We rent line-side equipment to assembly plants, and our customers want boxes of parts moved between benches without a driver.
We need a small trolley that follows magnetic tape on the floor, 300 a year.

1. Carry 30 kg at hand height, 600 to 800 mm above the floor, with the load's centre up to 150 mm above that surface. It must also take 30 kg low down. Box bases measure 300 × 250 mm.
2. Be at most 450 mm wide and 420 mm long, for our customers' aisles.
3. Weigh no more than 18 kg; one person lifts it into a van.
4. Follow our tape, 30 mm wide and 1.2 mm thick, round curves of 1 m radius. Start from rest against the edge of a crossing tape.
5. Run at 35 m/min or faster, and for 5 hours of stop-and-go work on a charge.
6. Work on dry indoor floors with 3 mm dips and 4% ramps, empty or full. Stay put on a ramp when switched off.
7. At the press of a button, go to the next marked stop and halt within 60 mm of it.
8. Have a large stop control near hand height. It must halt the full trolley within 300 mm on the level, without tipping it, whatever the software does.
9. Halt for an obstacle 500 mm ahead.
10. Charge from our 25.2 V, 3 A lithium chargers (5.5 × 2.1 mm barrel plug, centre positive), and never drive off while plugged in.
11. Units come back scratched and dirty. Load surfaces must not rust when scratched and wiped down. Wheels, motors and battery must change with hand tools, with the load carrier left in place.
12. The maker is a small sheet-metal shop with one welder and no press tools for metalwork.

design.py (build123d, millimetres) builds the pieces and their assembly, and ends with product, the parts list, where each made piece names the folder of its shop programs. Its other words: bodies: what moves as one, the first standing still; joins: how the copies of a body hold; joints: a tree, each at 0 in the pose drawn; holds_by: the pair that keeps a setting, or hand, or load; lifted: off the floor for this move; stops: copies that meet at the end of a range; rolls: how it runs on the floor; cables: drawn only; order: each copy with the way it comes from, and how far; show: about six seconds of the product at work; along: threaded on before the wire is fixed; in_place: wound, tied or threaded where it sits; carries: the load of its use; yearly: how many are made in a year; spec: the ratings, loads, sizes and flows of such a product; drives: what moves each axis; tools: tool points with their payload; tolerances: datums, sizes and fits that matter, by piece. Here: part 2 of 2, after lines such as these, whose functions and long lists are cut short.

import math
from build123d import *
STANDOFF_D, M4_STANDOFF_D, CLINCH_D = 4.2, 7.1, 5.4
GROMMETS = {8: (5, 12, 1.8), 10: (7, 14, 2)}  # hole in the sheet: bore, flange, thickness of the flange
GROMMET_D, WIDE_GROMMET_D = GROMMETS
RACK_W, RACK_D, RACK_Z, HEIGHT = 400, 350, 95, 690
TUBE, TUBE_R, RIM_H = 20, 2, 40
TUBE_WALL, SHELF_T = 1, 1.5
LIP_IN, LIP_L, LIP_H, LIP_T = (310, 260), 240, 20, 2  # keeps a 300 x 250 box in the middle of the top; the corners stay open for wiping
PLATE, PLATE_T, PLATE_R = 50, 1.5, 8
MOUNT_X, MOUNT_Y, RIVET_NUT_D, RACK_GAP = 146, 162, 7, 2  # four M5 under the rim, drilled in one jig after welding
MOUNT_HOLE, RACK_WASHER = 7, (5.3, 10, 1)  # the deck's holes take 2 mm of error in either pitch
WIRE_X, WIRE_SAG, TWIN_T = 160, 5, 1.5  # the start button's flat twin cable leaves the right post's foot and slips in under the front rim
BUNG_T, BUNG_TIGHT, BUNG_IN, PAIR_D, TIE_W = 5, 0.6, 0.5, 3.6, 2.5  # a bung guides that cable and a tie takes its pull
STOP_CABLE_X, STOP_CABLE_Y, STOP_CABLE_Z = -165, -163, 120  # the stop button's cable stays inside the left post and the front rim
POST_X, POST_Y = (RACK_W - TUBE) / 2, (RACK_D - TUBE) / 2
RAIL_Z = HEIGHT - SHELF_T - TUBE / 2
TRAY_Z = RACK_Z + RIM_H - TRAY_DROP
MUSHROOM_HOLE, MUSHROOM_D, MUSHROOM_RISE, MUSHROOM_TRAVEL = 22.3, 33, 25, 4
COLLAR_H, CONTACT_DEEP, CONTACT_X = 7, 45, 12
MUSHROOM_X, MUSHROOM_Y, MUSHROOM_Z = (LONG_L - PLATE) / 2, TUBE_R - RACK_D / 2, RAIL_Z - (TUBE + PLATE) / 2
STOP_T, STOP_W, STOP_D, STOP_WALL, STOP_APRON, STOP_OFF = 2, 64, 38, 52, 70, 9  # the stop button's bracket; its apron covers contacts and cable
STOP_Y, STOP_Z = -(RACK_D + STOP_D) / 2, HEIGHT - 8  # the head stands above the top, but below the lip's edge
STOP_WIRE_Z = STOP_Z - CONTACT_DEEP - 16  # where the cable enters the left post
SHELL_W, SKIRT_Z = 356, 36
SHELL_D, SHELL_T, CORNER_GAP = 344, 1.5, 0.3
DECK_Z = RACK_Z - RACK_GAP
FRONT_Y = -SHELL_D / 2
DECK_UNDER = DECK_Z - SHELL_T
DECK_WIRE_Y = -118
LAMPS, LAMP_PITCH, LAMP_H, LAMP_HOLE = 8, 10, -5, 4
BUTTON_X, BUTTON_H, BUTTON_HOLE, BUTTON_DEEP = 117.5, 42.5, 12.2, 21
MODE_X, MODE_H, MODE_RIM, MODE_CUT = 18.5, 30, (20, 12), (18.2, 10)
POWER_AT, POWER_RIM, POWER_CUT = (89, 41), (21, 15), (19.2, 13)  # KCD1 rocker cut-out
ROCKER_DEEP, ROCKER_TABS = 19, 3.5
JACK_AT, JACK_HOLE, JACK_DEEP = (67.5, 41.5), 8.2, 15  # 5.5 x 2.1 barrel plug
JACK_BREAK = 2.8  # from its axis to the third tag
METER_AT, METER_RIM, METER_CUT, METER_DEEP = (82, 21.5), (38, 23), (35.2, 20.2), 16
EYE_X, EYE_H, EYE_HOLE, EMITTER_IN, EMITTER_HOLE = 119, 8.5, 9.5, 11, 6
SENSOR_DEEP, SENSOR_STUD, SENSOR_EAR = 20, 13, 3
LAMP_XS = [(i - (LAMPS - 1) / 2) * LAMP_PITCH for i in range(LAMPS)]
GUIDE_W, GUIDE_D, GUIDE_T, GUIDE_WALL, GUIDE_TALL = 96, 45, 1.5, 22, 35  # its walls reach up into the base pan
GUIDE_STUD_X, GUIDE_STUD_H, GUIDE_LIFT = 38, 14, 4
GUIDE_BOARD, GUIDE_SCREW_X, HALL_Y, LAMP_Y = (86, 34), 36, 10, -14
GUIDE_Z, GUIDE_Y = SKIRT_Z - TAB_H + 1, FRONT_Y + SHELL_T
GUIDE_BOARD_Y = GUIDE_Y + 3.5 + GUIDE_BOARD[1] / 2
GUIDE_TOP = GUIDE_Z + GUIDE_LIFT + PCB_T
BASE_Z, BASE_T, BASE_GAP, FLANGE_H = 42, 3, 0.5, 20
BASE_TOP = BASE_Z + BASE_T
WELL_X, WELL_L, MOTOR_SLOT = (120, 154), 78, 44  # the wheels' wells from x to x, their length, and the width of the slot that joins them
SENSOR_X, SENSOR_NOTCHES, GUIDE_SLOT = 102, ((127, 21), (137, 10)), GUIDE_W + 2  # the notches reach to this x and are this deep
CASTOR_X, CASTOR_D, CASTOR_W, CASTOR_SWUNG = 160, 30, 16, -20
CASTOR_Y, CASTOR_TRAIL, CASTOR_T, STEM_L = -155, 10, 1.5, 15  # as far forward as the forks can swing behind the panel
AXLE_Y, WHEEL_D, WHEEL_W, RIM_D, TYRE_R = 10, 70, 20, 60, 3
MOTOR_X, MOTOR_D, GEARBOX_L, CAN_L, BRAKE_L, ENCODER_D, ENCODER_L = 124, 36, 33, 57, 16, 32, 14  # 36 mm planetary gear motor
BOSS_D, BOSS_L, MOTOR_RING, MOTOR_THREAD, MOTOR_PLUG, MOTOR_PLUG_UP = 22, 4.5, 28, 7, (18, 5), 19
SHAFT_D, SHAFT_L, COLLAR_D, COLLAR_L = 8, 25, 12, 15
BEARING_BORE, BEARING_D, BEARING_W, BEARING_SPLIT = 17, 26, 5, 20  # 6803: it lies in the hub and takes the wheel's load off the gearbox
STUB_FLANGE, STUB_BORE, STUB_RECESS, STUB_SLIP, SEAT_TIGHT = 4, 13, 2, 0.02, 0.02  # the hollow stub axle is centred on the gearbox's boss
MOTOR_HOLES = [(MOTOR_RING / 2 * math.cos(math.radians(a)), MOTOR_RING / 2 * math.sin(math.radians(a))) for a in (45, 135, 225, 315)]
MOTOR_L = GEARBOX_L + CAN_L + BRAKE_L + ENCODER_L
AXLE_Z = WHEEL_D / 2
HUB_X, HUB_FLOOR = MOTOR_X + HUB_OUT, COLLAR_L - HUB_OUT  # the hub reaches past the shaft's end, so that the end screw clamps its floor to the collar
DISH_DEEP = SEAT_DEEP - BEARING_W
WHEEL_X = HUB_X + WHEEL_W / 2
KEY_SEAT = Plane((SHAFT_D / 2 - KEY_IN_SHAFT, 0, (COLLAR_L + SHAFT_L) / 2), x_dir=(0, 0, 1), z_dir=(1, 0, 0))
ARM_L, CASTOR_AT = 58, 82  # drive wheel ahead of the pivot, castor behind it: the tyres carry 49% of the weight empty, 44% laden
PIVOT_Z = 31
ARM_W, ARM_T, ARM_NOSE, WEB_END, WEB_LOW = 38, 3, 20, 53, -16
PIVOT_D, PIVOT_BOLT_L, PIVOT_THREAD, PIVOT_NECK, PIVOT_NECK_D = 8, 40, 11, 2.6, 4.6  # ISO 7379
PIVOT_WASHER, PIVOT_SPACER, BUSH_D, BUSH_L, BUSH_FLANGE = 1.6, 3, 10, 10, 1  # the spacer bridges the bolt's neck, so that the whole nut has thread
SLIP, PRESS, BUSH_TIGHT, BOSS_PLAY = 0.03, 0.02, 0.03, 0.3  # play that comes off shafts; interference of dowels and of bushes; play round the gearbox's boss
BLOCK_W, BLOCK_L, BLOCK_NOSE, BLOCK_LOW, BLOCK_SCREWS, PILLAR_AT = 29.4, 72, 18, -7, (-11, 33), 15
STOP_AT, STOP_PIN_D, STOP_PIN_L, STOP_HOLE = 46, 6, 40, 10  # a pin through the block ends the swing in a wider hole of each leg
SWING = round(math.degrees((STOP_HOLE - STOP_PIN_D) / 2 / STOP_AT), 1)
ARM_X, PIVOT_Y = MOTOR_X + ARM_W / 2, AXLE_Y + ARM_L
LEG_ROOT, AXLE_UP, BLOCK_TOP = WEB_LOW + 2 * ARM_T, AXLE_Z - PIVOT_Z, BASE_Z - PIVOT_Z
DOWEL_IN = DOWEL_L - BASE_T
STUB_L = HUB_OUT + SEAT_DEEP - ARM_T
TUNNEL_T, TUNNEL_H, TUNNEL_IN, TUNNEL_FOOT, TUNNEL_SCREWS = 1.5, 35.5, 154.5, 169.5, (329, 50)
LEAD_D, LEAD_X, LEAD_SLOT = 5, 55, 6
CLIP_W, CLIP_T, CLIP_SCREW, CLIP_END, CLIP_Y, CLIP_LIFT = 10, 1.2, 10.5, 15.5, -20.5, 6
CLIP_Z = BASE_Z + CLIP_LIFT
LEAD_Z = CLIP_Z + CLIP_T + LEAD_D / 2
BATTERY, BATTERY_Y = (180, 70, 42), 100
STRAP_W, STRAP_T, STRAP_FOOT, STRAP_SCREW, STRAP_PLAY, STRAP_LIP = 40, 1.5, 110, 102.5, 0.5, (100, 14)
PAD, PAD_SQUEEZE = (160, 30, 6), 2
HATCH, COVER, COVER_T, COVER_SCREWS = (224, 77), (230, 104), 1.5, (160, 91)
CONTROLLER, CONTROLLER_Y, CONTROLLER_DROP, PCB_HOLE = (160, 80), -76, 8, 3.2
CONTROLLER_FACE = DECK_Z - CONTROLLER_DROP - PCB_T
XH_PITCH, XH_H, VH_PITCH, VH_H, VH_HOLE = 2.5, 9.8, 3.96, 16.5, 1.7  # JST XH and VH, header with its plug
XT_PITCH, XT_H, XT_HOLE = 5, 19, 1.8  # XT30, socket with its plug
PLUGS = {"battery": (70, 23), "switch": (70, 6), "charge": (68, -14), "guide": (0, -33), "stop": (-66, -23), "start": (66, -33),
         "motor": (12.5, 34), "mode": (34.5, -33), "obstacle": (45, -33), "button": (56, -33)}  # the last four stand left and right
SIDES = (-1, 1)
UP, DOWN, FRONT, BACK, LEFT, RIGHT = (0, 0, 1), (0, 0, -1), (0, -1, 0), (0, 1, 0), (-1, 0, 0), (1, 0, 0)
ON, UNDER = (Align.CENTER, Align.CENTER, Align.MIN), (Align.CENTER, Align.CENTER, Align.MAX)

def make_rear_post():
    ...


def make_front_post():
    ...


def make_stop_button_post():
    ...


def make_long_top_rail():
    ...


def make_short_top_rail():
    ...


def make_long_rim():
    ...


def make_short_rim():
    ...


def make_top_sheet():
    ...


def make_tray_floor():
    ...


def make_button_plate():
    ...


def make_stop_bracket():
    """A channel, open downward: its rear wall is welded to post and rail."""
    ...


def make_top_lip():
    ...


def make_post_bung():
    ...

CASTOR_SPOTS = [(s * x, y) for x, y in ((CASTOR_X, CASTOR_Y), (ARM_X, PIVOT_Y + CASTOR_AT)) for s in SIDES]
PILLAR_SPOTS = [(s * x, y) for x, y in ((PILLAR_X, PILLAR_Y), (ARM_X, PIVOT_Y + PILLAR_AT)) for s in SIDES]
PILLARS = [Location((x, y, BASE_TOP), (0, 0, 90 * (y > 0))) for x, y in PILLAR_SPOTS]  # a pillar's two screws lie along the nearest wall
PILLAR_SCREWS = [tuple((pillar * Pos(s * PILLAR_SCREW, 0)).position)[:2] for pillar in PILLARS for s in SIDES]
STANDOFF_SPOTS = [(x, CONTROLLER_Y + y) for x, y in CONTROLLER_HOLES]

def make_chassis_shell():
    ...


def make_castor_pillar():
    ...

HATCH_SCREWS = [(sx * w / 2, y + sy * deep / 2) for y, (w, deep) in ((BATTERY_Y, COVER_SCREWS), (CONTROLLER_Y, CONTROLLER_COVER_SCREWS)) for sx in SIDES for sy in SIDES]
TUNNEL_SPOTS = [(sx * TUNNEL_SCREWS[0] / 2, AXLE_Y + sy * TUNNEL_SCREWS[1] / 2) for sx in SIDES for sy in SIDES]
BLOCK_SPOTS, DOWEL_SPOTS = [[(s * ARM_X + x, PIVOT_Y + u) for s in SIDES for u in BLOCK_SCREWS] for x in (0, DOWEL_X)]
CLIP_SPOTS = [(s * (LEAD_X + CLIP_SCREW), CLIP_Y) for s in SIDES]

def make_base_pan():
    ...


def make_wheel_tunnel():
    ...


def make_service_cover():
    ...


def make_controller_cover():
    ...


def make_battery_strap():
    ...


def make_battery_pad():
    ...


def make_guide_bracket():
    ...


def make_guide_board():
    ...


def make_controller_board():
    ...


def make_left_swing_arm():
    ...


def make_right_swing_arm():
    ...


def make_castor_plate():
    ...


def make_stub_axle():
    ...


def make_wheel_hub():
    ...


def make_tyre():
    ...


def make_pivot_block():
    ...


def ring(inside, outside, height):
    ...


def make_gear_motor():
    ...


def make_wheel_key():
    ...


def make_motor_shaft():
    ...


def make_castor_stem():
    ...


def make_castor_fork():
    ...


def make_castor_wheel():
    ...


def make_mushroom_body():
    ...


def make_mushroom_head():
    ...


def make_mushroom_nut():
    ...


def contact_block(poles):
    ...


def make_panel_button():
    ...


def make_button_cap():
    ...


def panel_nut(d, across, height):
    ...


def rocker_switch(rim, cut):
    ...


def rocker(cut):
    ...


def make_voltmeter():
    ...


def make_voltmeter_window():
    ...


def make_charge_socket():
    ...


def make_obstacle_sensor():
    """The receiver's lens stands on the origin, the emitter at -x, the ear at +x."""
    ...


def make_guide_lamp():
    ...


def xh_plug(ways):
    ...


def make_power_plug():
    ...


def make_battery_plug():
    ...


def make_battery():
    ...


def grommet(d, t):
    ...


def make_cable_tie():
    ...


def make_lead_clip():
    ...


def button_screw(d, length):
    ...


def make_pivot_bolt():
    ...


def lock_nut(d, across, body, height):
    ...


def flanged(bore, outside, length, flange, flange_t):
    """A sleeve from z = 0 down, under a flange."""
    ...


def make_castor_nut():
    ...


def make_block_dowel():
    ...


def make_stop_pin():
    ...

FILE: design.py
def make_weld_stud():
    with BuildPart() as stud:
        Cylinder(2.25, 1, align=ON)
        chamfer(stud.edges().group_by(Axis.Z)[-1], 0.25)
        Cylinder(1.5, 8, align=ON)
        chamfer(stud.edges().group_by(Axis.Z)[-1], 0.3)
    return stud.part


# ======== Places

def at(point, way=UP, x_way=None):
    return Plane(point, x_dir=x_way, z_dir=way).location


def panel(x, height, deep=0):
    return at((x, FRONT_Y + deep, SKIRT_Z + height), FRONT, RIGHT)


def axle(side, x, u=0, v=0, way=1):
    """On the drive of that side, x from the middle, u behind the wheel's axis and v above it; z points outward, or inward with way = -1."""
    return at((side * x, AXLE_Y + u, AXLE_Z + v), (side * way, 0, 0), (0, side * way, 0))


def pivot(side, x, way=1):
    return axle(side, x, ARM_L, -AXLE_UP, way)


def mushroom(side, deep=0):
    if side < 0:
        return at((-MUSHROOM_X, STOP_Y, STOP_Z - deep), UP, RIGHT)  # the stop button faces upward
    return at((side * MUSHROOM_X, MUSHROOM_Y + deep, MUSHROOM_Z), FRONT, RIGHT)


def plug_at(name, side=1, pin=0, tall=0):
    x, y = PLUGS[name]
    return (side * x + pin, CONTROLLER_Y + y, CONTROLLER_FACE - tall)


def hung(point):
    return at(point, DOWN, LEFT)


FORKS = [Location((x, y, BASE_Z), (0, 0, CASTOR_SWUNG * (i == 0))) for i, (x, y) in enumerate(CASTOR_SPOTS)]
CASTOR_AXLES = [fork * at((0, CASTOR_TRAIL, CASTOR_D / 2 - BASE_Z), RIGHT, BACK) for fork in FORKS]
MOUNTS = [(sx * MOUNT_X, sy * MOUNT_Y) for sy in SIDES for sx in SIDES]
LIPS = [Location((x * (LIP_IN[0] + LIP_T) / 2, y * (LIP_IN[1] + LIP_T) / 2, HEIGHT), (0, 0, 90 * abs(x))) for x, y in ((0, -1), (0, 1), (-1, 0), (1, 0))]
STUDS = [(s * GUIDE_STUD_X, GUIDE_STUD_H, GUIDE_T) for s in SIDES] + [(s * (EYE_X + SENSOR_STUD), EYE_H, SENSOR_EAR) for s in SIDES]  # x, height, what it clamps

if __name__ == "__main__":
    m3_short, m3_long, m3_motor, m4, m4_mid, m4_block, m5, m5_long = [button_screw(*size) for size in ((3, 5), (3, 8), (3, 12), (4, 6), (4, 8), (4, 25), (5, 16), (5, 20))]
    plate, cap, button, plug_2 = make_button_plate(), make_button_cap(), make_panel_button(), xh_plug(2)
    body, head, mushroom_nut = make_mushroom_body(), make_mushroom_head(), make_mushroom_nut()
    clinch_nut, small_grommet = flanged(4, CLINCH_D, 0.9, 7.9, 2), grommet(GROMMET_D, TUBE_WALL)
    assembly = Compound(children=[
        Pos(0, 0, BASE_Z) * make_base_pan(),  # Base pan-1
        Pos(0, 0, SKIRT_Z) * make_chassis_shell(),  # Chassis shell-1
        *[place * make_castor_pillar() for place in PILLARS],  # Castor pillar
        *[Pos(x, y, DECK_Z) * m4_mid for x, y in PILLAR_SCREWS],  # Pillar screw, thread lock
        *[at((x, y, BASE_Z), DOWN) * m5 for x, y in PILLAR_SPOTS],  # Pan screw, thread lock
        Pos(-POST_X, -POST_Y, RACK_Z) * make_stop_button_post(),  # Stop button post-1
        Pos(POST_X, -POST_Y, RACK_Z) * make_front_post(),  # Front post-1
        *[Pos(s * POST_X, POST_Y, RACK_Z) * make_rear_post() for s in SIDES],  # Rear post
        *[Location((0, s * POST_Y, RACK_Z + RIM_H / 2), (0, 0, 90 + 90 * s)) * make_long_rim() for s in SIDES],  # Long rim
        *[Location((s * POST_X, 0, RACK_Z + RIM_H / 2), (0, 0, 90)) * make_short_rim() for s in SIDES],  # Short rim
        *[Pos(0, s * POST_Y, RAIL_Z) * make_long_top_rail() for s in SIDES],  # Long top rail
        *[Location((s * POST_X, 0, RAIL_Z), (0, 0, 90)) * make_short_top_rail() for s in SIDES],  # Short top rail
        Pos(0, 0, HEIGHT - SHELF_T) * make_top_sheet(),  # Top sheet-1
        *[place * make_top_lip() for place in LIPS],  # Top lip
        Pos(0, 0, TRAY_Z) * make_tray_floor(),  # Tray floor-1
        Pos(-MUSHROOM_X - STOP_OFF, STOP_Y, STOP_Z) * make_stop_bracket(),  # Stop bracket-1
        mushroom(1) * plate,  # Button plate-1
        mushroom(-1) * body,  # Stop button-1
        mushroom(-1) * head,  # Stop button head-1
        mushroom(-1, STOP_T) * mushroom_nut,  # Stop button nut-1
        mushroom(-1) * contact_block(2),  # Stop button contacts-1
        mushroom(1) * body,  # Start button-1
        mushroom(1) * head,  # Start button head-1
        mushroom(1, PLATE_T) * mushroom_nut,  # Start button nut-1
        mushroom(1) * contact_block(1),  # Start button contacts-1
        at((-POST_X, -TUBE / 2 - POST_Y, STOP_WIRE_Z), FRONT) * small_grommet,  # Post grommet-1
        at((POST_X, TUBE / 2 - POST_Y, MUSHROOM_Z), BACK) * small_grommet,  # Post grommet-2
        at((STOP_CABLE_X, STOP_CABLE_Y, RACK_Z), DOWN) * small_grommet,  # Rim grommet-1
        at((TUBE / 2 - POST_X, -POST_Y, STOP_CABLE_Z), RIGHT) * grommet(WIDE_GROMMET_D, TUBE_WALL),  # Corner grommet-1
        Pos(WIRE_X, DECK_WIRE_Y, DECK_Z) * grommet(WIDE_GROMMET_D, SHELL_T),  # Deck grommet-1
        Pos(POST_X, -POST_Y, RACK_Z + BUNG_IN) * make_post_bung(),  # Post bung-1
        Pos(WIRE_X, DECK_WIRE_Y, DECK_UNDER - GROMMETS[WIDE_GROMMET_D][2] - TIE_W) * make_cable_tie(),  # Cable tie-1
        *[at((x, y, RACK_Z), DOWN) * flanged(5, RIVET_NUT_D, 12, 10, 1) for x, y in MOUNTS],  # Rivet nut
        *[Pos(x, y, z) * ring(*RACK_WASHER) for z in (DECK_Z, DECK_UNDER - RACK_WASHER[2]) for x, y in MOUNTS],  # Rack washer
        *[at((x, y, DECK_UNDER - RACK_WASHER[2]), DOWN) * m5_long for x, y in MOUNTS],  # Rack screw, thread lock
        panel(-BUTTON_X, BUTTON_H) * button,  # Red button-1
        panel(-BUTTON_X, BUTTON_H) * cap,  # Red button cap-1
        panel(-BUTTON_X, BUTTON_H, SHELL_T) * panel_nut(12, 14, 3),  # Red button nut-1
        panel(BUTTON_X, BUTTON_H) * button,  # Green button-1
        panel(BUTTON_X, BUTTON_H) * cap,  # Green button cap-1
        panel(BUTTON_X, BUTTON_H, SHELL_T) * panel_nut(12, 14, 3),  # Green button nut-1
        *[panel(s * MODE_X, MODE_H) * rocker_switch(MODE_RIM, MODE_CUT) for s in SIDES],  # Mode switch
        *[panel(s * MODE_X, MODE_H) * Rot(0, 0, 90 - 90 * s) * rocker(MODE_CUT) for s in SIDES],  # Mode switch rocker
        panel(*POWER_AT) * rocker_switch(POWER_RIM, POWER_CUT),  # Power switch-1
        panel(*POWER_AT) * rocker(POWER_CUT),  # Power switch rocker-1
        panel(*METER_AT) * make_voltmeter(),  # Voltmeter-1
        panel(*METER_AT) * make_voltmeter_window(),  # Voltmeter window-1
        panel(*JACK_AT) * make_charge_socket(),  # Charge socket-1
        panel(*JACK_AT, SHELL_T) * panel_nut(8, 10, 2),  # Charge socket nut-1
        *[panel(s * EYE_X, EYE_H, SHELL_T) * Rot(0, 0, 90 - 90 * s) * make_obstacle_sensor() for s in SIDES],  # Obstacle sensor
        *[at((x, GUIDE_Y, SKIRT_Z + h), BACK) * make_weld_stud() for x, h, t in STUDS],  # Weld stud
        *[at((x, GUIDE_Y + t, SKIRT_Z + h), BACK) * ring(3.2, 7, 0.5) for x, h, t in STUDS],  # Stud washer
        *[at((x, GUIDE_Y + t + 0.5, SKIRT_Z + h), BACK) * lock_nut(3, 5.5, 2.4, 4) for x, h, t in STUDS],  # Stud nut
        Pos(0, GUIDE_Y, GUIDE_Z) * make_guide_bracket(),  # Guide bracket-1
        *[Pos(s * GUIDE_SCREW_X, GUIDE_BOARD_Y, GUIDE_Z) * ring(3, STANDOFF_D, GUIDE_LIFT) for s in SIDES],  # Guide standoff
        Pos(0, GUIDE_BOARD_Y, GUIDE_Z + GUIDE_LIFT) * make_guide_board(),  # Guide board-1
        *[Pos(x, GUIDE_BOARD_Y + LAMP_Y, GUIDE_TOP) * make_guide_lamp() for x in LAMP_XS],  # Guide lamp
        *[Pos(s * GUIDE_SCREW_X, GUIDE_BOARD_Y, GUIDE_TOP) * m3_short for s in SIDES],  # Guide screw
        *[hung((x, y, DECK_Z)) * ring(3, STANDOFF_D, CONTROLLER_DROP) for x, y in STANDOFF_SPOTS],  # Controller standoff
        hung((0, CONTROLLER_Y, DECK_Z - CONTROLLER_DROP)) * make_controller_board(),  # Controller board-1
        *[hung((x, y, CONTROLLER_FACE)) * m3_long for x, y in STANDOFF_SPOTS],  # Controller screw
        *[place * xh_plug(LAMPS + 2) for place in (Pos(0, GUIDE_BOARD_Y, GUIDE_TOP), hung(plug_at("guide")))],  # Guide plug
        hung(plug_at("battery")) * make_battery_plug(),  # Battery plug-1
        hung(plug_at("switch")) * make_power_plug(),  # Power plug-1
        hung(plug_at("stop")) * xh_plug(5),  # Stop plug-1
        hung(plug_at("charge")) * xh_plug(7),  # Charge plug-1
        *[hung(plug_at("motor", s)) * xh_plug(8) for s in SIDES],  # Drive plug
        *[hung(plug_at("obstacle", s)) * xh_plug(3) for s in SIDES],  # Obstacle plug
        *[hung(plug_at(name, s)) * plug_2 for name, sides in (("start", [1]), ("button", SIDES), ("mode", SIDES)) for s in sides],  # Panel plug
        Pos(0, CONTROLLER_Y, BASE_Z - COVER_T) * make_controller_cover(),  # Controller cover-1
        Pos(0, BATTERY_Y, BASE_Z - COVER_T) * make_service_cover(),  # Service cover-1
        Pos(0, BATTERY_Y, BASE_Z) * make_battery(),  # Battery-1
        Pos(0, BATTERY_Y, BASE_Z + BATTERY[2] - PAD_SQUEEZE) * make_battery_pad(),  # Battery pad-1
        Pos(0, BATTERY_Y, BASE_Z) * make_battery_strap(),  # Battery strap-1
        *[Pos(s * STRAP_SCREW, BATTERY_Y, BASE_Z + STRAP_T) * clinch_nut for s in SIDES],  # Clinch nut
        *[at((s * STRAP_SCREW, BATTERY_Y, BASE_Z - COVER_T), DOWN) * m4 for s in SIDES],  # Strap screw, thread lock
        *[at((x, y, BASE_Z - COVER_T), DOWN) * m3_short for x, y in HATCH_SCREWS],  # Cover screw, thread lock
        *[Pos(x, y, BASE_Z) * make_castor_stem() for x, y in CASTOR_SPOTS],  # Castor stem
        *[place * make_castor_fork() for place in FORKS],  # Castor fork
        *[place * make_castor_wheel() for place in CASTOR_AXLES],  # Castor wheel
        *[Pos(x, y, BASE_TOP) * make_castor_nut() for x, y in CASTOR_SPOTS],  # Castor nut
        Pos(0, AXLE_Y, BASE_TOP) * make_wheel_tunnel(),  # Wheel tunnel-1
        *[at((s * LEAD_X, AXLE_Y - WELL_L / 2, LEAD_Z), BACK) * grommet(GROMMET_D, TUNNEL_T) for s in SIDES],  # Tunnel grommet
        *[Pos(x, y, BASE_Z) * ring(4, M4_STANDOFF_D, CLIP_LIFT) for x, y in CLIP_SPOTS],  # Clip standoff
        *[at((s * LEAD_X, CLIP_Y, CLIP_Z), UP, (s, 0, 0)) * make_lead_clip() for s in SIDES],  # Lead clip
        *[Pos(x, y, CLIP_Z + 2 * CLIP_T) * m4_mid for x, y in CLIP_SPOTS],  # Clip screw, thread lock
        *[Pos(x, y, BASE_TOP + TUNNEL_T) * m3_short for x, y in TUNNEL_SPOTS],  # Tunnel screw, thread lock
        Pos(-ARM_X, PIVOT_Y, PIVOT_Z) * make_left_swing_arm(),  # Left swing arm-1
        Pos(ARM_X, PIVOT_Y, PIVOT_Z) * make_right_swing_arm(),  # Right swing arm-1
        *[Pos(x, y, BASE_Z) * make_castor_plate() for x, y in CASTOR_SPOTS[2:]],  # Castor plate
        *[axle(s, MOTOR_X) * make_gear_motor() for s in SIDES],  # Gear motor
        *[axle(s, MOTOR_X) * make_motor_shaft() for s in SIDES],  # Motor shaft
        *[axle(s, MOTOR_X) * KEY_SEAT.location * make_wheel_key() for s in SIDES],  # Wheel key
        *[axle(s, MOTOR_X + ARM_T) * make_stub_axle() for s in SIDES],  # Stub axle
        *[axle(s, MOTOR_X + ARM_T + STUB_FLANGE, u, v) * m3_motor for s in SIDES for u, v in MOTOR_HOLES],  # Motor screw, thread lock
        *[axle(s, HUB_X + DISH_DEEP) * ring(BEARING_BORE, BEARING_SPLIT - 0.1, BEARING_W) for s in SIDES],  # Wheel bearing inner ring
        *[axle(s, HUB_X + DISH_DEEP) * ring(BEARING_SPLIT, BEARING_D, BEARING_W) for s in SIDES],  # Wheel bearing outer ring
        *[axle(s, HUB_X) * make_wheel_hub() for s in SIDES],  # Wheel hub
        *[axle(s, WHEEL_X) * make_tyre() for s in SIDES],  # Tyre
        *[axle(s, HUB_X + WHEEL_W) * ring(3.2, 12, 1) for s in SIDES],  # Wheel washer
        *[axle(s, HUB_X + WHEEL_W + 1) * m3_long for s in SIDES],  # Wheel screw, thread lock
        *[Pos(s * ARM_X, PIVOT_Y, PIVOT_Z) * make_pivot_block() for s in SIDES],  # Pivot block
        *[pivot(s, ARM_X + k * BLOCK_W / 2, k) * flanged(PIVOT_D + SLIP, BUSH_D + BUSH_TIGHT, BUSH_L - BUSH_FLANGE, 15, BUSH_FLANGE) for s in SIDES for k in SIDES],  # Pivot bush
        *[pivot(s, MOTOR_X, -1) * ring(8.4, 16, PIVOT_WASHER) for s in SIDES],  # Pivot washer
        *[pivot(s, MOTOR_X - PIVOT_WASHER, -1) * make_pivot_bolt() for s in SIDES],  # Pivot bolt
        *[pivot(s, MOTOR_X - PIVOT_WASHER + PIVOT_BOLT_L) * ring(6.4, 17, PIVOT_SPACER) for s in SIDES],  # Pivot spacer
        *[pivot(s, MOTOR_X - PIVOT_WASHER + PIVOT_BOLT_L + PIVOT_SPACER) * lock_nut(6, 10, 5.2, 7) for s in SIDES],  # Pivot nut
        *[Pos(x, y, BASE_Z - DOWEL_IN) * make_block_dowel() for x, y in DOWEL_SPOTS],  # Block dowel
        *[Pos(x, y, BASE_TOP) * clinch_nut for x, y in BLOCK_SPOTS],  # Block nut
        *[at((x, y, PIVOT_Z + BLOCK_LOW), DOWN) * m4_block for x, y in BLOCK_SPOTS],  # Block screw, thread lock
        *[at((s * ARM_X + STOP_PIN_L / 2, PIVOT_Y + STOP_AT, PIVOT_Z), RIGHT, BACK) * make_stop_pin() for s in SIDES],  # Stop pin
    ])


# ======== The product

def copies(name, first, last=None):
    return [f"{name}-{i}" for i in range(first, (last or first) + 1)]


def of_side(name, i, each=1):
    """The copies on the left (i = 1) or right (i = 2) drive."""
    return copies(name, (i - 1) * each + 1, i * each)


def castor(i):
    return [f"Castor {part}-{i}" for part in ("stem", "fork", "wheel")]


def made(name, material, finish):
    return {name: {"folder": name.lower().replace(" ", "_"), "material": material, "finish": finish}}


def bought(what, material, finish, grams, *threads):
    return {"bought": what, "material": material, "finish": finish, "grams": grams, **({"threads": list(threads)} if threads else {})}


def thread(male, d, pitch, z0, z1, x=0, y=0):
    return {"male": male, "d": d, "pitch": pitch, "from": [x, y, z0], "to": [x, y, z1]}


def put(names, way=None, travel=30):
    return {"put": [names] if isinstance(names, str) else names, **({"from": list(way), "travel": travel} if way else {})}


def cable(d, finish, corners, first="chassis"):
    """A cable along these corners, each rounded to a radius of 3.6 diameters."""
    points = [Vector(*p) for p in corners]
    ways = [(b - a).normalized() for a, b in zip(points, points[1:])]
    through = [(points[0], ways[0])]
    for corner, come, go in zip(points[1:], ways, ways[1:]):
        back = 3.6 * d * math.tan(math.radians(come.get_angle(go)) / 2)
        through += [(corner - come * back, come), (corner + go * back, go)]
    through += [(points[-1], ways[-1])]
    return {"d": d, "finish": finish, "through": [[first if i == 0 else "chassis", [round(c, 2) for c in p], [round(c, 3) for c in way]] for i, (p, way) in enumerate(through)]}


def lead(d, finish, x, height, deep, plug, side, pin, low, tall=XH_H):
    """From a part of the front panel, under the controller and up into its plug."""
    z, end = SKIRT_Z + height, plug_at(plug, side, pin, tall)
    return cable(d, finish, [(x, FRONT_Y + deep, z), (x, FRONT_Y + deep + 2 + 3.6 * d, z), (*end[:2], low), end])


def sensor_lead(side):
    x, y, end = side * (EYE_X - EMITTER_IN / 2), GUIDE_Y + SENSOR_DEEP - 3, plug_at("obstacle", side, 0, XH_H)
    return cable(2.5, "grey plastic", [(x, y, SKIRT_Z + EYE_H + 5), (x, y, 60), (side * 100, y + 18, 60), (*end[:2], 60), end])


def start_cable():
    """Two cores in a flat sheath: into the right post, down it, close under the rim and behind its face, and through the deck."""
    y, end, tuck = MUSHROOM_Y + CONTACT_DEEP, plug_at("start", 1, 0, XH_H), FRONT_Y - 1
    sag, gap, over, under = RACK_Z - WIRE_SAG, DECK_Z + RACK_GAP / 2, DECK_Z + 10, DECK_Z - 13
    return cable(TWIN_T, "black plastic", [
        (MUSHROOM_X, y, MUSHROOM_Z), (MUSHROOM_X, y + 12, MUSHROOM_Z), (POST_X, y + 12, MUSHROOM_Z), (POST_X, -POST_Y, MUSHROOM_Z), (POST_X, -POST_Y, sag),
        (SHELL_W / 2 + 1, tuck, sag + 1), (WIRE_X, tuck, gap), (WIRE_X, DECK_WIRE_Y - 19, gap), (WIRE_X, DECK_WIRE_Y - 11, over), (WIRE_X, DECK_WIRE_Y, over),
        (WIRE_X, DECK_WIRE_Y, under), (SENSOR_X, DECK_WIRE_Y, under), (*end[:2], 65), end])


def stop_cable():
    """Four cores in one sheath: down inside the left post, across into the front rim, and from under the rim straight through the deck."""
    end = plug_at("stop", 1, 0, XH_H)
    return cable(4, "grey plastic", [
        (-MUSHROOM_X, STOP_Y, STOP_Z - CONTACT_DEEP), (-MUSHROOM_X, STOP_Y, STOP_WIRE_Z), (-POST_X, STOP_Y, STOP_WIRE_Z), (-POST_X, 6 - POST_Y, STOP_WIRE_Z),
        (-POST_X - 6, -POST_Y, STOP_CABLE_Z),
        (STOP_CABLE_X, STOP_CABLE_Y, STOP_CABLE_Z), (STOP_CABLE_X, STOP_CABLE_Y, 72), (STOP_CABLE_X, -112, 72), (*end[:2], 56), end])


def motor_lead(side, arm):
    """From the plug on the encoder's cap in a bow over the motor, which follows the arm and lets the drive down to be unplugged; then through clip and grommet."""
    x, top, end = side * (MOTOR_X - MOTOR_L + ENCODER_L / 2), BASE_TOP + TUNNEL_H - 6, plug_at("motor", side, 0, XH_H)
    return cable(LEAD_D, "grey plastic", [
        (x, AXLE_Y, AXLE_Z + MOTOR_PLUG_UP), (x, AXLE_Y, top), (side * LEAD_X, AXLE_Y + 24, top), (side * LEAD_X, CLIP_Y + 10, LEAD_Z),
        (side * LEAD_X, end[1] - 16, LEAD_Z), (*end[:2], LEAD_Z), end], arm)


def battery_lead(k, finish):
    """The pack's own leads leave its end, where the hatch has room for them, and cross the tunnel with a bight that lets the pack down while still plugged in."""
    x, y, over, end = BATTERY[0] / 2, BATTERY_Y - 28 - 2 * k, DECK_UNDER - 5.5, plug_at("battery", 1, k * XT_PITCH / 2, XT_H)
    out, back, down, low = 126 - 2 * k, 20 + 2 * k, 95 - 2 * k, 52 + 2 * k
    return cable(2.4, finish, [(x, y, 58), (x + 11, y, 58), (x + 11, y, over), (out, y, over), (out, back, over), (down, back, over), (down, end[1], over), (down, end[1], low), (*end[:2], low), end])


def drive_steps(i, side, arm):
    """A drive is built on the bench, and goes under the trolley as one."""
    out, inward = (side, 0, 0), (-side, 0, 0)
    return [
        # The tyre is cured on the hub in its mould, and is not pushed on
        {"group": f"wheel {i}", "steps": [put(f"Wheel hub-{i}"), put(f"Tyre-{i}", out), put([f"Wheel bearing {part} ring-{i}" for part in ("inner", "outer")], inward)]},
        {"group": f"arm {i}", "steps": [put(arm), put(f"Castor plate-{i}", UP)]},
        {"group": f"motor {i}", "steps": [put([f"Gear motor-{i}", f"Motor shaft-{i}"]), put(f"Wheel key-{i}", (0, side, 0))]},
        {"group": f"block {i}", "steps": [put(f"Pivot block-{i}"), put(f"Pivot bush-{2 * i - 1}", inward), put(f"Pivot bush-{2 * i}", out), put(of_side("Block dowel", i, 2), UP)]},
        {"group": f"drive {i}", "steps": [
            put(f"@arm {i}"), put(f"@block {i}", UP, 40), put(f"Pivot washer-{i}", inward), put(f"Pivot bolt-{i}", inward, 60), put(f"Pivot spacer-{i}", out),
            put(f"Pivot nut-{i}", out), put(f"Stop pin-{i}", RIGHT, 50),  # the pivot's nut takes 6 N m
            put(castor(i + 2), DOWN, 40), put(f"Castor nut-{i + 2}", UP),
            put(f"@motor {i}", inward), put(f"Stub axle-{i}", out), put(of_side("Motor screw, thread lock", i, 4), out),
            put(f"@wheel {i}", out), put(f"Wheel washer-{i}", out), put(f"Wheel screw, thread lock-{i}", out)]},
    ]


STAINLESS, STEEL, PLATE_STEEL, BAR_STEEL, ALUMINIUM = "stainless steel 304", "steel DC01", "mild steel S235", "free-cutting steel 11SMnPb30", "aluminium 6061-T6"
MOTOR = ("planetary gear motor 36 mm, brushed 555 can with suppression capacitors, 24 V 20 W, 27:1, 200 rpm at 0.7 N m and 1 A, "
         "keyed shaft in two ball bearings for 150 N, spring-applied brake 0.04 N m with a 3 W coil that lifts from 17 V, capped Hall encoder 11 pulses")
CASTOR = "swivel castor, stem M8 x 15 with thread lock, 42 high, 30 x 16 polyurethane, 20 kg"
STOP, START = "emergency stop button 22 mm, 33 mm mushroom head, twist release, 2 NC", "mushroom push button 22 mm, 33 mm head, momentary, 1 NO"
PANEL_BUTTON, JACK = "push-button switch 12 mm, momentary, 2 A", "DC barrel socket, panel 5.5 x 2.1, M8, with break contact, 30 V 5 A"
MODE_SWITCH, POWER_SWITCH = "rocker switch 20 x 12, 1-pole, 3 A", "rocker switch 21 x 15, cut-out 19.2 x 13, 1-pole, 10 A"
METER = "panel voltmeter, three red digits, two-wire, 4.5 to 30 V"
DRIVES = ((1, -1, "left", "Left swing arm-1"), (2, 1, "right", "Right swing arm-1"))
CORNERS = ("front left", "front right", "rear left", "rear right")
PAIR = ((-1, "red plastic"), (1, "black plastic"))
CONTROLLER_PLUGS = ["Guide plug-2", "Battery plug-1", "Power plug-1", "Stop plug-1", "Charge plug-1", *copies("Drive plug", 1, 2), *copies("Obstacle plug", 1, 2), *copies("Panel plug", 1, 5)]
POSTS = {(-1, -1): "Stop button post-1", (1, -1): "Front post-1", (-1, 1): "Rear post-1", (1, 1): "Rear post-2"}

product = {
    "name": "Magnetic-tape AGV trolley, wheeled mobile robot",
    "yearly": 300,
    "pieces": {
        **{k: v for name in ("Front post", "Stop button post", "Rear post", "Long rim", "Short rim", "Long top rail", "Short top rail", "Top sheet", "Top lip", "Tray floor", "Button plate", "Stop bracket")
           for k, v in made(name, STAINLESS, "stainless steel").items()},
        **made("Chassis shell", PLATE_STEEL, "#cfd3cb paint"),
        **{k: v for name in ("Base pan", "Left swing arm", "Right swing arm", "Castor plate") for k, v in made(name, PLATE_STEEL, "zinc steel").items()},
        **{k: v for name in ("Service cover", "Controller cover", "Battery strap") for k, v in made(name, STEEL, "zinc steel").items()},
        **{k: v for name in ("Wheel hub", "Pivot block", "Castor pillar") for k, v in made(name, ALUMINIUM, "aluminium").items()},
        **{k: v for name in ("Guide bracket", "Wheel tunnel") for k, v in made(name, "aluminium 5052-H32", "aluminium").items()},
        **made("Stub axle", BAR_STEEL, "blackened steel"),
        **made("Tyre", "rubber NR", "black rubber"),
        **made("Post bung", "rubber EPDM", "black rubber"),
        **made("Battery pad", "foam", "black foam"),
        **made("Controller board", "FR4", "green plastic"),
        **made("Guide board", "FR4", "green plastic"),
        "Gear motor": bought(MOTOR, "steel", "zinc steel", 450, *[thread(False, 3, 0.5, 0, -MOTOR_THREAD, x, y) for x, y in MOTOR_HOLES]),
        "Motor shaft": bought(MOTOR, "steel", "steel", 28, thread(False, 3, 0.5, SHAFT_L, SHAFT_L - MOTOR_THREAD - 1)),
        "Wheel key": bought("parallel key DIN6885 A 2 x 2 x 8, steel C45", "steel C45", "bright steel", 0.24),
        "Castor nut": bought("serrated flange nut M8, class 8, zinc plated, DIN 6923", "steel, class 8", "zinc steel", 7.9, thread(False, 8, 1.25, 0, 8)),
        "Castor stem": bought(CASTOR, "steel", "zinc steel", 17, thread(True, 8, 1.25, 0, STEM_L)),
        "Castor fork": bought(CASTOR, "steel", "blackened steel", 18),
        "Castor wheel": bought(CASTOR, "polyurethane", "black plastic", 11),
        "Battery": bought("lithium-ion battery pack 6S, 22.2 V 10 Ah, with protection board and thermistor", "cells in PVC sleeve", "blue plastic", 1250),
        **{f"{name} button{part}": entry for name, what, colour in (("Stop", STOP, "#d41f33 plastic"), ("Start", START, "#1e9a35 plastic")) for part, entry in (
            ("", bought(what, "PA6", "chrome", 14, thread(True, 22, 1.5, -13, -0.5))), (" head", bought(what, "PA6", colour, 9)),
            (" nut", bought(what, "PA6", "black plastic", 4, thread(False, 22, 1.5, -6, 0))), (" contacts", bought(what, "PA6", "grey plastic", 17)))},
        **{f"{name} button{part}": bought(f"{PANEL_BUTTON}, {name.lower()}", *rest)
           for name, colour in (("Red", "#a02c34 plastic"), ("Green", "#2c5a44 plastic")) for part, *rest in (
            ("", "PA6", "black plastic", 4, thread(True, 12, 0.75, 0, -10)), (" cap", "PA6", colour, 0.5), (" nut", "brass", "nickel", 1, thread(False, 12, 0.75, 0, -3)))},
        "Mode switch": bought(MODE_SWITCH, "PA6", "black plastic", 2),
        "Mode switch rocker": bought(MODE_SWITCH, "PA6", "black plastic", 0.7),
        "Power switch": bought(POWER_SWITCH, "PA6", "black plastic", 3),
        "Power switch rocker": bought(POWER_SWITCH, "PA6", "#6e1c20 plastic", 1),
        "Voltmeter": bought(METER, "ABS", "#4a0e14 plastic", 12),
        "Voltmeter window": bought(METER, "PC", "#c8141c plastic", 1),
        "Charge socket": bought(JACK, "PA6", "black plastic", 3, thread(True, 8, 0.75, 0, -11)),
        "Charge socket nut": bought(JACK, "brass", "nickel", 0.6, thread(False, 8, 0.75, 0, -2)),
        "Obstacle sensor": bought("infrared obstacle sensor, diffuse, 5 V, NPN, 50 to 800 mm", "ABS", "black plastic", 8),

        "Guide lamp": bought("LED 3 mm blue in a right-angle holder", "epoxy", "#4a5cf0 plastic", 0.3),
        "Battery plug": bought("XT30 board socket with plug, 2-way, 15 A", "PA6", "yellow plastic", 2),
        "Power plug": bought("JST VH header with plug, 2-way, 10 A", "PA6", "white plastic", 2),
        **{name: bought(f"JST XH header with plug, {ways}-way, 3 A", "PA6", "white plastic", 0.3 * ways)
           for name, ways in (("Panel plug", 2), ("Obstacle plug", 3), ("Stop plug", 5), ("Charge plug", 7), ("Drive plug", 8), ("Guide plug", LAMPS + 2))},
        **{name: bought("rubber grommet for an 8 mm hole, 8 x 5, 1 mm panel", "rubber", "black rubber", 0.5) for name in ("Post grommet", "Rim grommet")},
        "Corner grommet": bought("rubber grommet for a 10 mm hole, 10 x 7, 1 mm panel", "rubber", "black rubber", 0.7),
        "Deck grommet": bought("rubber grommet for a 10 mm hole, 10 x 7, 1.5 mm panel", "rubber", "black rubber", 0.7),
        "Tunnel grommet": bought("split rubber grommet for an 8 mm hole, 8 x 5, 1.5 mm panel", "rubber", "black rubber", 0.5),
        "Lead clip": bought("nylon P-clip 5 mm, 10 wide, M4, black", "PA6", "black plastic", 0.6),
        "Cable tie": bought("cable tie 2.5 mm, cut short", "PA6", "black plastic", 0.1),
        "Pivot bush": bought("flanged plain bush 8 x 10 x 10, flange 15, plastic", "filled pa6 with solid lubricant", "dark grey plastic", 0.6),
        "Pivot bolt": bought("fitted bolt with hexagon socket, ground shoulder 8 x 40, thread M6, 12.9", "alloy steel 12.9", "blackened steel", 23,
                             thread(True, 6, 1, -PIVOT_BOLT_L - PIVOT_NECK, -PIVOT_BOLT_L - PIVOT_THREAD)),  # ISO 7379
        "Pivot spacer": bought("thick hardened washer DIN 6340 M6, 6.4 x 17 x 3", "hardened steel", "blackened steel", 4.6),
        "Rivet nut": bought("blind rivet nut M5, flat head, sheet 0.5-3, stainless", "stainless steel", "stainless steel", 2, thread(False, 5, 0.8, -6.5, -12)),
        "Weld stud": bought("weld stud M3 x 8, ISO 13918 PT, steel 4.8", "steel", "steel", 0.5, thread(True, 3, 0.5, 1, 8)),
        "Wheel washer": bought("penny washer for M3, 12 x 1, zinc steel", "mild steel", "zinc steel", 0.8),
        "Stop pin": bought("slotted spring pin ISO 8752 6 x 40, heavy duty, 26.04 kN", "spring steel", "blackened steel", 5.3),
        **{name: {"bought": what} for what, names in {
            "ISO7380 M3x5": ("Guide screw", "Cover screw, thread lock", "Tunnel screw, thread lock"),
            "ISO7380 M3x8": ("Controller screw", "Wheel screw, thread lock"), "ISO7380 M3x12": ("Motor screw, thread lock",),
            "ISO7380 M4x6": ("Strap screw, thread lock",), "ISO7380 M4x8": ("Pillar screw, thread lock", "Clip screw, thread lock"),
            "ISO7380 M4x25": ("Block screw, thread lock",),
            "ISO7380 M5x16": ("Pan screw, thread lock",), "ISO7380 M5x20": ("Rack screw, thread lock",),
            "BEARING 6803": ("Wheel bearing inner ring", "Wheel bearing outer ring"),
            "ISO7040 M6": ("Pivot nut",), "ISO10511 M3": ("Stud nut",), "CLINCH M4": ("Clinch nut", "Block nut"),
            "ISO7089 M8": ("Pivot washer",), "ISO7089 M5": ("Rack washer",), "ISO7089 M3": ("Stud washer",), "ISO2338 4x10": ("Block dowel",),
            "STANDOFF M3x8": ("Controller standoff",), "STANDOFF M3x4": ("Guide standoff",), "STANDOFF M4x6": ("Clip standoff",)}.items() for name in names},
    },
    "tolerances": {
        "Wheel hub": {"general": "ISO 2768-mK", "features": [{"at": [0, 0, (HUB_FLOOR + WHEEL_W) / 2], "d": SHAFT_D, "size": "H7"},  # motor shaft
                                                             {"at": [0, 0, DISH_DEEP + BEARING_W / 2], "d": BEARING_D - SEAT_TIGHT, "size": "JS7"}]},  # bearing
        "Stub axle": {"general": "ISO 2768-mK", "features": [{"at": [0, 0, STUB_RECESS / 2], "d": BOSS_D, "size": "H7"},  # gearbox's boss
                                                             {"at": [0, 0, STUB_L - BEARING_W / 2], "d": BEARING_BORE - STUB_SLIP, "size": "js7"}]},  # bearing
    },
    "bodies": {
        "chassis": ["Base pan-1"],
        **{f"{word} arm": [arm, f"Castor stem-{i + 2}", f"Castor nut-{i + 2}", *of_side("Motor screw, thread lock", i, 4), *[f"{name}-{i}" for name in (
            "Gear motor", "Pivot bolt", "Pivot washer", "Pivot spacer", "Pivot nut", "Castor plate", "Stub axle", "Wheel bearing inner ring")]] for i, _, word, arm in DRIVES},
        **{f"{word} wheel": [f"{name}-{i}" for name in ("Wheel hub", "Tyre", "Motor shaft", "Wheel key", "Wheel washer", "Wheel screw, thread lock", "Wheel bearing outer ring")]
           for i, _, word, _ in DRIVES},
        **{f"{corner} fork": [f"Castor fork-{i}"] for i, corner in enumerate(CORNERS, 1)},
        **{f"{corner} castor wheel": [f"Castor wheel-{i}"] for i, corner in enumerate(CORNERS, 1)},
        "stop head": ["Stop button head-1"],
        "start head": ["Start button head-1"],
    },
    "joins": [
        # TIG fillets at the tubes' ends, stitches round the top sheet, tacks round the tray; the studs are capacitor-discharge welded
        *[[post, f"{rail_}-{(3 + s) // 2}", "weld"] for (sx, sy), post in POSTS.items() for rail_, s in (("Long rim", sy), ("Long top rail", sy), ("Short rim", sx), ("Short top rail", sx))],
        *[["Top sheet-1", name, "weld"] for name in copies("Long top rail", 1, 2) + copies("Short top rail", 1, 2)],
        *[[name, "Top sheet-1", "weld"] for name in copies("Top lip", 1, 4)],
        *[["Tray floor-1", name, "weld"] for name in copies("Long rim", 1, 2) + copies("Short rim", 1, 2)],
        *[[part, name, "weld"] for part, s in (("Stop bracket-1", -1), ("Button plate-1", 1)) for name in (POSTS[s, -1], "Long top rail-1")],
        *[[name, "Chassis shell-1", "weld"] for name in copies("Weld stud", 1, 4)],
        *[[f"Rivet nut-{i}", f"Long rim-{(i + 1) // 2}", "crimp"] for i in range(1, 5)],
        *[[name, "Chassis shell-1", "snap"] for name in ("Mode switch-1", "Mode switch-2", "Power switch-1", "Voltmeter-1", "Deck grommet-1")],
        *[[f"Post grommet-{i}", POSTS[s, -1], "snap"] for i, s in enumerate(SIDES, 1)],
        ["Corner grommet-1", "Stop button post-1", "snap"], ["Rim grommet-1", "Long rim-1", "snap"], ["Post bung-1", "Front post-1", "press"],
        *[[name, "Wheel tunnel-1", "snap"] for name in copies("Tunnel grommet", 1, 2)],
        *[[f"Castor plate-{i}", arm, "weld"] for i, _, _, arm in DRIVES],  # TIG, a corner seam on each leg
        *[[name, "Base pan-1", "press"] for name in copies("Block nut", 1, 4) + copies("Clip standoff", 1, 2)],
        *[[name, "Chassis shell-1", "press"] for name in copies("Controller standoff", 1, 8)],
        *[[name, "Guide bracket-1", "press"] for name in copies("Guide standoff", 1, 2)],
        *[[name, "Battery strap-1", "press"] for name in copies("Clinch nut", 1, 2)],
        *[[name, "Controller board-1", "solder"] for name in CONTROLLER_PLUGS],
        *[[name, "Guide board-1", "solder"] for name in ["Guide plug-1", *copies("Guide lamp", 1, LAMPS)]],
        ["Battery pad-1", "Battery strap-1", "glue"],  # self-adhesive
        ["Voltmeter window-1", "Voltmeter-1", "glue"],  # one bought unit, which comes closed
        *[join for i in (1, 2) for join in (
            [f"Tyre-{i}", f"Wheel hub-{i}", "overmould"],  # bonded on primer, and keyed by the rim's groove and knurl
            [f"Wheel bearing outer ring-{i}", f"Wheel hub-{i}", "press"],
            *[[name, f"Pivot block-{i}", "press"] for name in of_side("Pivot bush", i, 2) + of_side("Block dowel", i, 2) + of_side("Stop pin", i)])],
    ],
    "joints": [
        *[joint for i, s, word, _ in DRIVES for joint in (
            {"name": f"{word} swing", "type": "hinge", "on": "chassis", "moves": f"{word} arm", "at": [s * ARM_X, PIVOT_Y, PIVOT_Z], "axis": [1, 0, 0], "range": [-SWING, SWING],
             "holds_by": "load", "lifted": True},
            {"name": f"{word} wheel", "type": "hinge", "on": f"{word} arm", "moves": f"{word} wheel", "at": [s * WHEEL_X, AXLE_Y, AXLE_Z], "axis": [1, 0, 0]})],
        *[joint for corner, carrier, fork, hub in zip(CORNERS, ("chassis", "chassis", "left arm", "right arm"), FORKS, CASTOR_AXLES) for joint in (
            {"name": f"{corner} swivel", "type": "hinge", "on": carrier, "moves": f"{corner} fork", "at": list(fork.position), "axis": [0, 0, 1]},
            {"name": f"{corner} castor wheel", "type": "hinge", "on": f"{corner} fork", "moves": f"{corner} castor wheel", "at": list(hub.position), "axis": list(hub.z_axis.direction)})],
        *[{"name": word, "type": "slide", "on": "chassis", "moves": f"{word} head", "at": spot, "axis": way, "range": [0, MUSHROOM_TRAVEL]}
          for word, spot, way in (("stop", [-MUSHROOM_X, STOP_Y, STOP_Z + MUSHROOM_RISE], [0, 0, -1]),
                                  ("start", [MUSHROOM_X, MUSHROOM_Y - MUSHROOM_RISE, MUSHROOM_Z], [0, 1, 0]))],
    ],
    "stops": [{"joint": f"{word} swing", "at": s * SWING, "between": [arm, f"Stop pin-{i}"]} for i, _, word, arm in DRIVES for s in SIDES],
    # On 22.2 V the motors give 182 rpm under load, which is 40 m/min; the bridges limit the peak and make the usual stops.
    # Starts are ramped to 0.5 m/s2: with the full load on top, 1 m/s2 would rock the chassis back onto the stop pins
    "drives": [{"joint": f"{word} wheel", "by": [f"Gear motor-{i}", f"Motor shaft-{i}"], "rated": 0.7, "peak": 1.5, "speed": 1092, "brake": True} for i, _, word, _ in DRIVES],
    "tools": [{"on": "Top sheet-1", "at": [0, 0, HEIGHT], "payload_kg": 30}],
    "rolls": {"along": [0, -1, 0], "wheels": [*[[f"{word} wheel", f"Tyre-{i}"] for i, _, word, _ in DRIVES],
                                              *[[f"{corner} castor wheel", f"Castor wheel-{i}"] for i, corner in enumerate(CORNERS, 1)]]},
    "carries": [{"on": ["Top sheet-1"], "newtons": 300}],
    # Rails
    #   battery   22.2 V (25.2 V full), 5.3 A at most: pack, XT30 J1, 10 A fuse F1, power switch on J2
    #   charge    3 A from a 25.2 V constant-current, constant-voltage charger, centre positive: 5 A socket, two pins of J3 a pole, 4 A fuse F4, 100 V diode D1, F1
    #   motor     battery volts through transistor Q3 and relay K1, 2 x 2.4 A at most; K1 closes with no current, then Q3 charges the rail at under 2 A; input PB1 reads it
    #   brake     battery volts from between Q3 and K1, where coasting motors can't feed it, 2 x 0.13 A
    #   5 V       LM2596 behind fuse F3, 10 ohms against the inrush, and diode D3, 0.4 A: relay coil, buzzer, encoders, guide board, obstacle sensors
    #   3.3 V     AMS1117, 50 mA: STM32F103
    # Loads and inputs, left before right
    #   motors             DRV8871 U4, U5, 1 A rated, 2.4 A peak; eight-core leads on J4, J5, which also bring the encoders to timers 2 and 4
    #   brakes             transistor Q5, on the same leads; they lift only while the relay is called for, also to let the trolley be pushed by hand
    #   stop button        one closed contact feeds K1's coil and the other the gates of Q3 and Q5, so that either cuts both motors and drops both brakes;
    #                      inputs PB0 and PC13 read them; a four-core cable inside the left post to J6, the only five-way socket
    #   charge socket      any plug opens its break contact on J3: Q7 then keeps the motors off and the brakes on, and input PC15 reads it
    #   start button       analogue input PA1; a sheathed twin cable down the right post to J7. Its end in the contact block has 4k7 in series and 22k across:
    #                      2.3 V is rest and 0.9 V start; 0 V (crushed) and 3.3 V (cut) are faults
    #   panel buttons      inputs PA3, PA2 on J8, J9; mode switches PA5, PA4 on J10, J11
    #   obstacle sensors   inputs PA7, PA6; three-core leads on J12, J13
    #   guide board        eight linear Hall sensors and an ATmega88 that gives one line for each; ten-core lead on J14
    #   voltmeter          switched battery volts through fuse F2 on J3
    # Both processors need a program, which is no part of this design
    "cables": [
        *[battery_lead(k, finish) for k, finish in PAIR],
        *[lead(2.4, "red plastic", POWER_AT[0] + k * ROCKER_TABS, POWER_AT[1], ROCKER_DEEP, "switch", 1, k * VH_PITCH / 2, 50, VH_H) for k in SIDES],
        *[lead(1.6, finish, JACK_AT[0] + 2 * k, JACK_AT[1] + 0.8 * j, JACK_DEEP, "charge", 1, (k + j / 2 - 1.5) * XH_PITCH, 52) for k, finish in PAIR for j in SIDES],
        lead(1.4, "blue plastic", JACK_AT[0], JACK_AT[1] - JACK_BREAK, JACK_DEEP, "charge", 1, XH_PITCH, 54),
        *[lead(1.4, finish, METER_AT[0] + 2 * k, METER_AT[1], METER_DEEP, "charge", 1, (k / 2 + 2.5) * XH_PITCH, 56) for k, finish in PAIR],
        *[lead(1.4, finish, s * BUTTON_X + 2.5 * k, BUTTON_H, BUTTON_DEEP, "button", s, k * XH_PITCH / 2, 63) for s in SIDES for k, finish in PAIR],
        *[lead(1.4, finish, s * MODE_X + k * ROCKER_TABS, MODE_H, ROCKER_DEEP, "mode", s, k * XH_PITCH / 2, 64) for s in SIDES for k, finish in PAIR],
        *[sensor_lead(s) for s in SIDES],
        start_cable(),
        stop_cable(),
        *[motor_lead(s, f"{word} arm") for _, s, word, _ in DRIVES],
        cable(4, "grey plastic", [(0, GUIDE_BOARD_Y, GUIDE_TOP + XH_H), (0, GUIDE_BOARD_Y, 56), (*plug_at("guide")[:2], 56), plug_at("guide", 1, 0, XH_H)]),
    ],
    "order": [
        {"group": "rack", "steps": [
            put("Long rim-1"), put("Stop button post-1", LEFT), put("Front post-1", RIGHT), put("Long top rail-1", UP), put(["Stop bracket-1", "Button plate-1"], FRONT),
            put(copies("Short rim", 1, 2) + copies("Short top rail", 1, 2), BACK), put(copies("Rear post", 1, 2), BACK), put(["Long rim-2", "Long top rail-2"], BACK),
            put("Tray floor-1", UP, 50), put("Top sheet-1", UP), put(copies("Top lip", 1, 4), UP), put(copies("Rivet nut", 1, 4), DOWN),
            put("Post grommet-1", FRONT), put("Post grommet-2", BACK), put("Rim grommet-1", DOWN),
            {"put": ["Corner grommet-1"], "path": [[-8, 0, 0], [0, 0, -45]]},  # through the post's open foot
            put(["Stop button-1", "Stop button head-1"], UP), put(["Start button-1", "Start button head-1"], FRONT),
            put("Stop button nut-1", DOWN), put("Start button nut-1", BACK), put("Stop button contacts-1", DOWN), put("Start button contacts-1", BACK), put("Post bung-1", DOWN)]},
        {"group": "guide board", "steps": [put("Guide board-1"), put(["Guide plug-1", *copies("Guide lamp", 1, LAMPS)], UP)]},
        {"group": "guide bar", "steps": [
            put("Guide bracket-1"), put(copies("Guide standoff", 1, 2), DOWN), {"put": ["@guide board"], "path": [[0, 4, 0], [0, 0, 45]]}, put(copies("Guide screw", 1, 2), UP)]},
        {"group": "controller", "steps": [put("Controller board-1"), put(CONTROLLER_PLUGS, DOWN)]},
        {"group": "top", "steps": [
            put("Chassis shell-1"), put(copies("Weld stud", 1, 4), BACK), put(copies("Controller standoff", 1, 8), UP), put("Deck grommet-1", UP),
            put(["Red button-1", "Red button cap-1"], FRONT), put(["Green button-1", "Green button cap-1"], FRONT), put("Charge socket-1", FRONT),
            put(["Red button nut-1", "Green button nut-1", "Charge socket nut-1"], BACK),
            *[put([f"{name}-{i}", f"{name} {part}-{i}"], FRONT)
              for name, part, i in (("Mode switch", "rocker", 1), ("Mode switch", "rocker", 2), ("Power switch", "rocker", 1), ("Voltmeter", "window", 1))],
            put(copies("Obstacle sensor", 1, 2), BACK), put("@guide bar", BACK),
            *[{"put": copies(name, 1, 4), "path": [[0, 60, 0], [0, 0, -50]]} for name in ("Stud washer", "Stud nut")],
            put(copies("Castor pillar", 1, 4), DOWN, 60), put(copies("Pillar screw, thread lock", 1, 8), UP),
            put(copies("Rack washer", 1, 4), UP), put("@rack", UP), put(copies("Rack washer", 5, 8), DOWN, 80), put(copies("Rack screw, thread lock", 1, 4), DOWN, 80),
            {"put": ["Cable tie-1"], "in_place": "tied"}, put("@controller", DOWN, 60), put(copies("Controller screw", 1, 8), DOWN, 60)]},
        *[step for i, s, _, arm in DRIVES for step in drive_steps(i, s, arm)],
        {"group": "base", "steps": [
            put("Base pan-1"), put(copies("Block nut", 1, 4), UP), put(copies("Clip standoff", 1, 2), DOWN), *[put(castor(i), DOWN) for i in (1, 2)], put(copies("Castor nut", 1, 2), UP),
            # The finished motor leads are laid in with their clips, so no plug passes a hole; the split grommets go round them last
            put(copies("Lead clip", 1, 2), UP), put(copies("Clip screw, thread lock", 1, 2), UP),
            put("Wheel tunnel-1", UP), put(copies("Tunnel screw, thread lock", 1, 4), UP), put(copies("Tunnel grommet", 1, 2), FRONT)]},
        {"group": "strap", "steps": [put("Battery strap-1"), put(copies("Clinch nut", 1, 2), UP), put("Battery pad-1", DOWN, 50)]},
        {"group": "battery", "steps": [put("Service cover-1"), put("Battery-1", UP), put("@strap", UP, 50), put(copies("Strap screw, thread lock", 1, 2), DOWN)]},
        # The trolley now stands on the lip of its top; each motor takes its plug as its drive goes in, and the leads' other ends are plugged in through the controller's hatch, which is shut last
        put("@top"), put("@base", DOWN, 70), put(copies("Pan screw, thread lock", 1, 4), DOWN, 50),
        put("@drive 1", DOWN, 80), put("@drive 2", DOWN, 80), put(copies("Block screw, thread lock", 1, 4), DOWN, 45),
        put("@battery", DOWN, 60), put(copies("Cover screw, thread lock", 1, 4), DOWN), put("Controller cover-1", DOWN), put(copies("Cover screw, thread lock", 5, 8), DOWN),
    ],
    "show": [
        {"move": {"start": MUSHROOM_TRAVEL}, "seconds": 0.3}, {"move": {"start": 0}, "light": True, "seconds": 0.3},
        {"move": {"roll": 600, "front left swivel": -CASTOR_SWUNG}, "seconds": 2},
        {"move": {f"{corner} swivel": 180 - CASTOR_SWUNG * (i == 0) for i, corner in enumerate(CORNERS)}, "seconds": 0.7},
        {"move": {"roll": 0}, "seconds": 2}, {"move": {"stop": MUSHROOM_TRAVEL}, "seconds": 0.3},
    ],
    "spec": {"size": [RACK_W, None, HEIGHT + LIP_H], "grams": 15900, "volts": 22.2, "watts": 40, "run_hours": 5,
             "loads": [{"on": "Tray floor-1", "newtons": 300, "way": [0, 0, -1]}]},
}
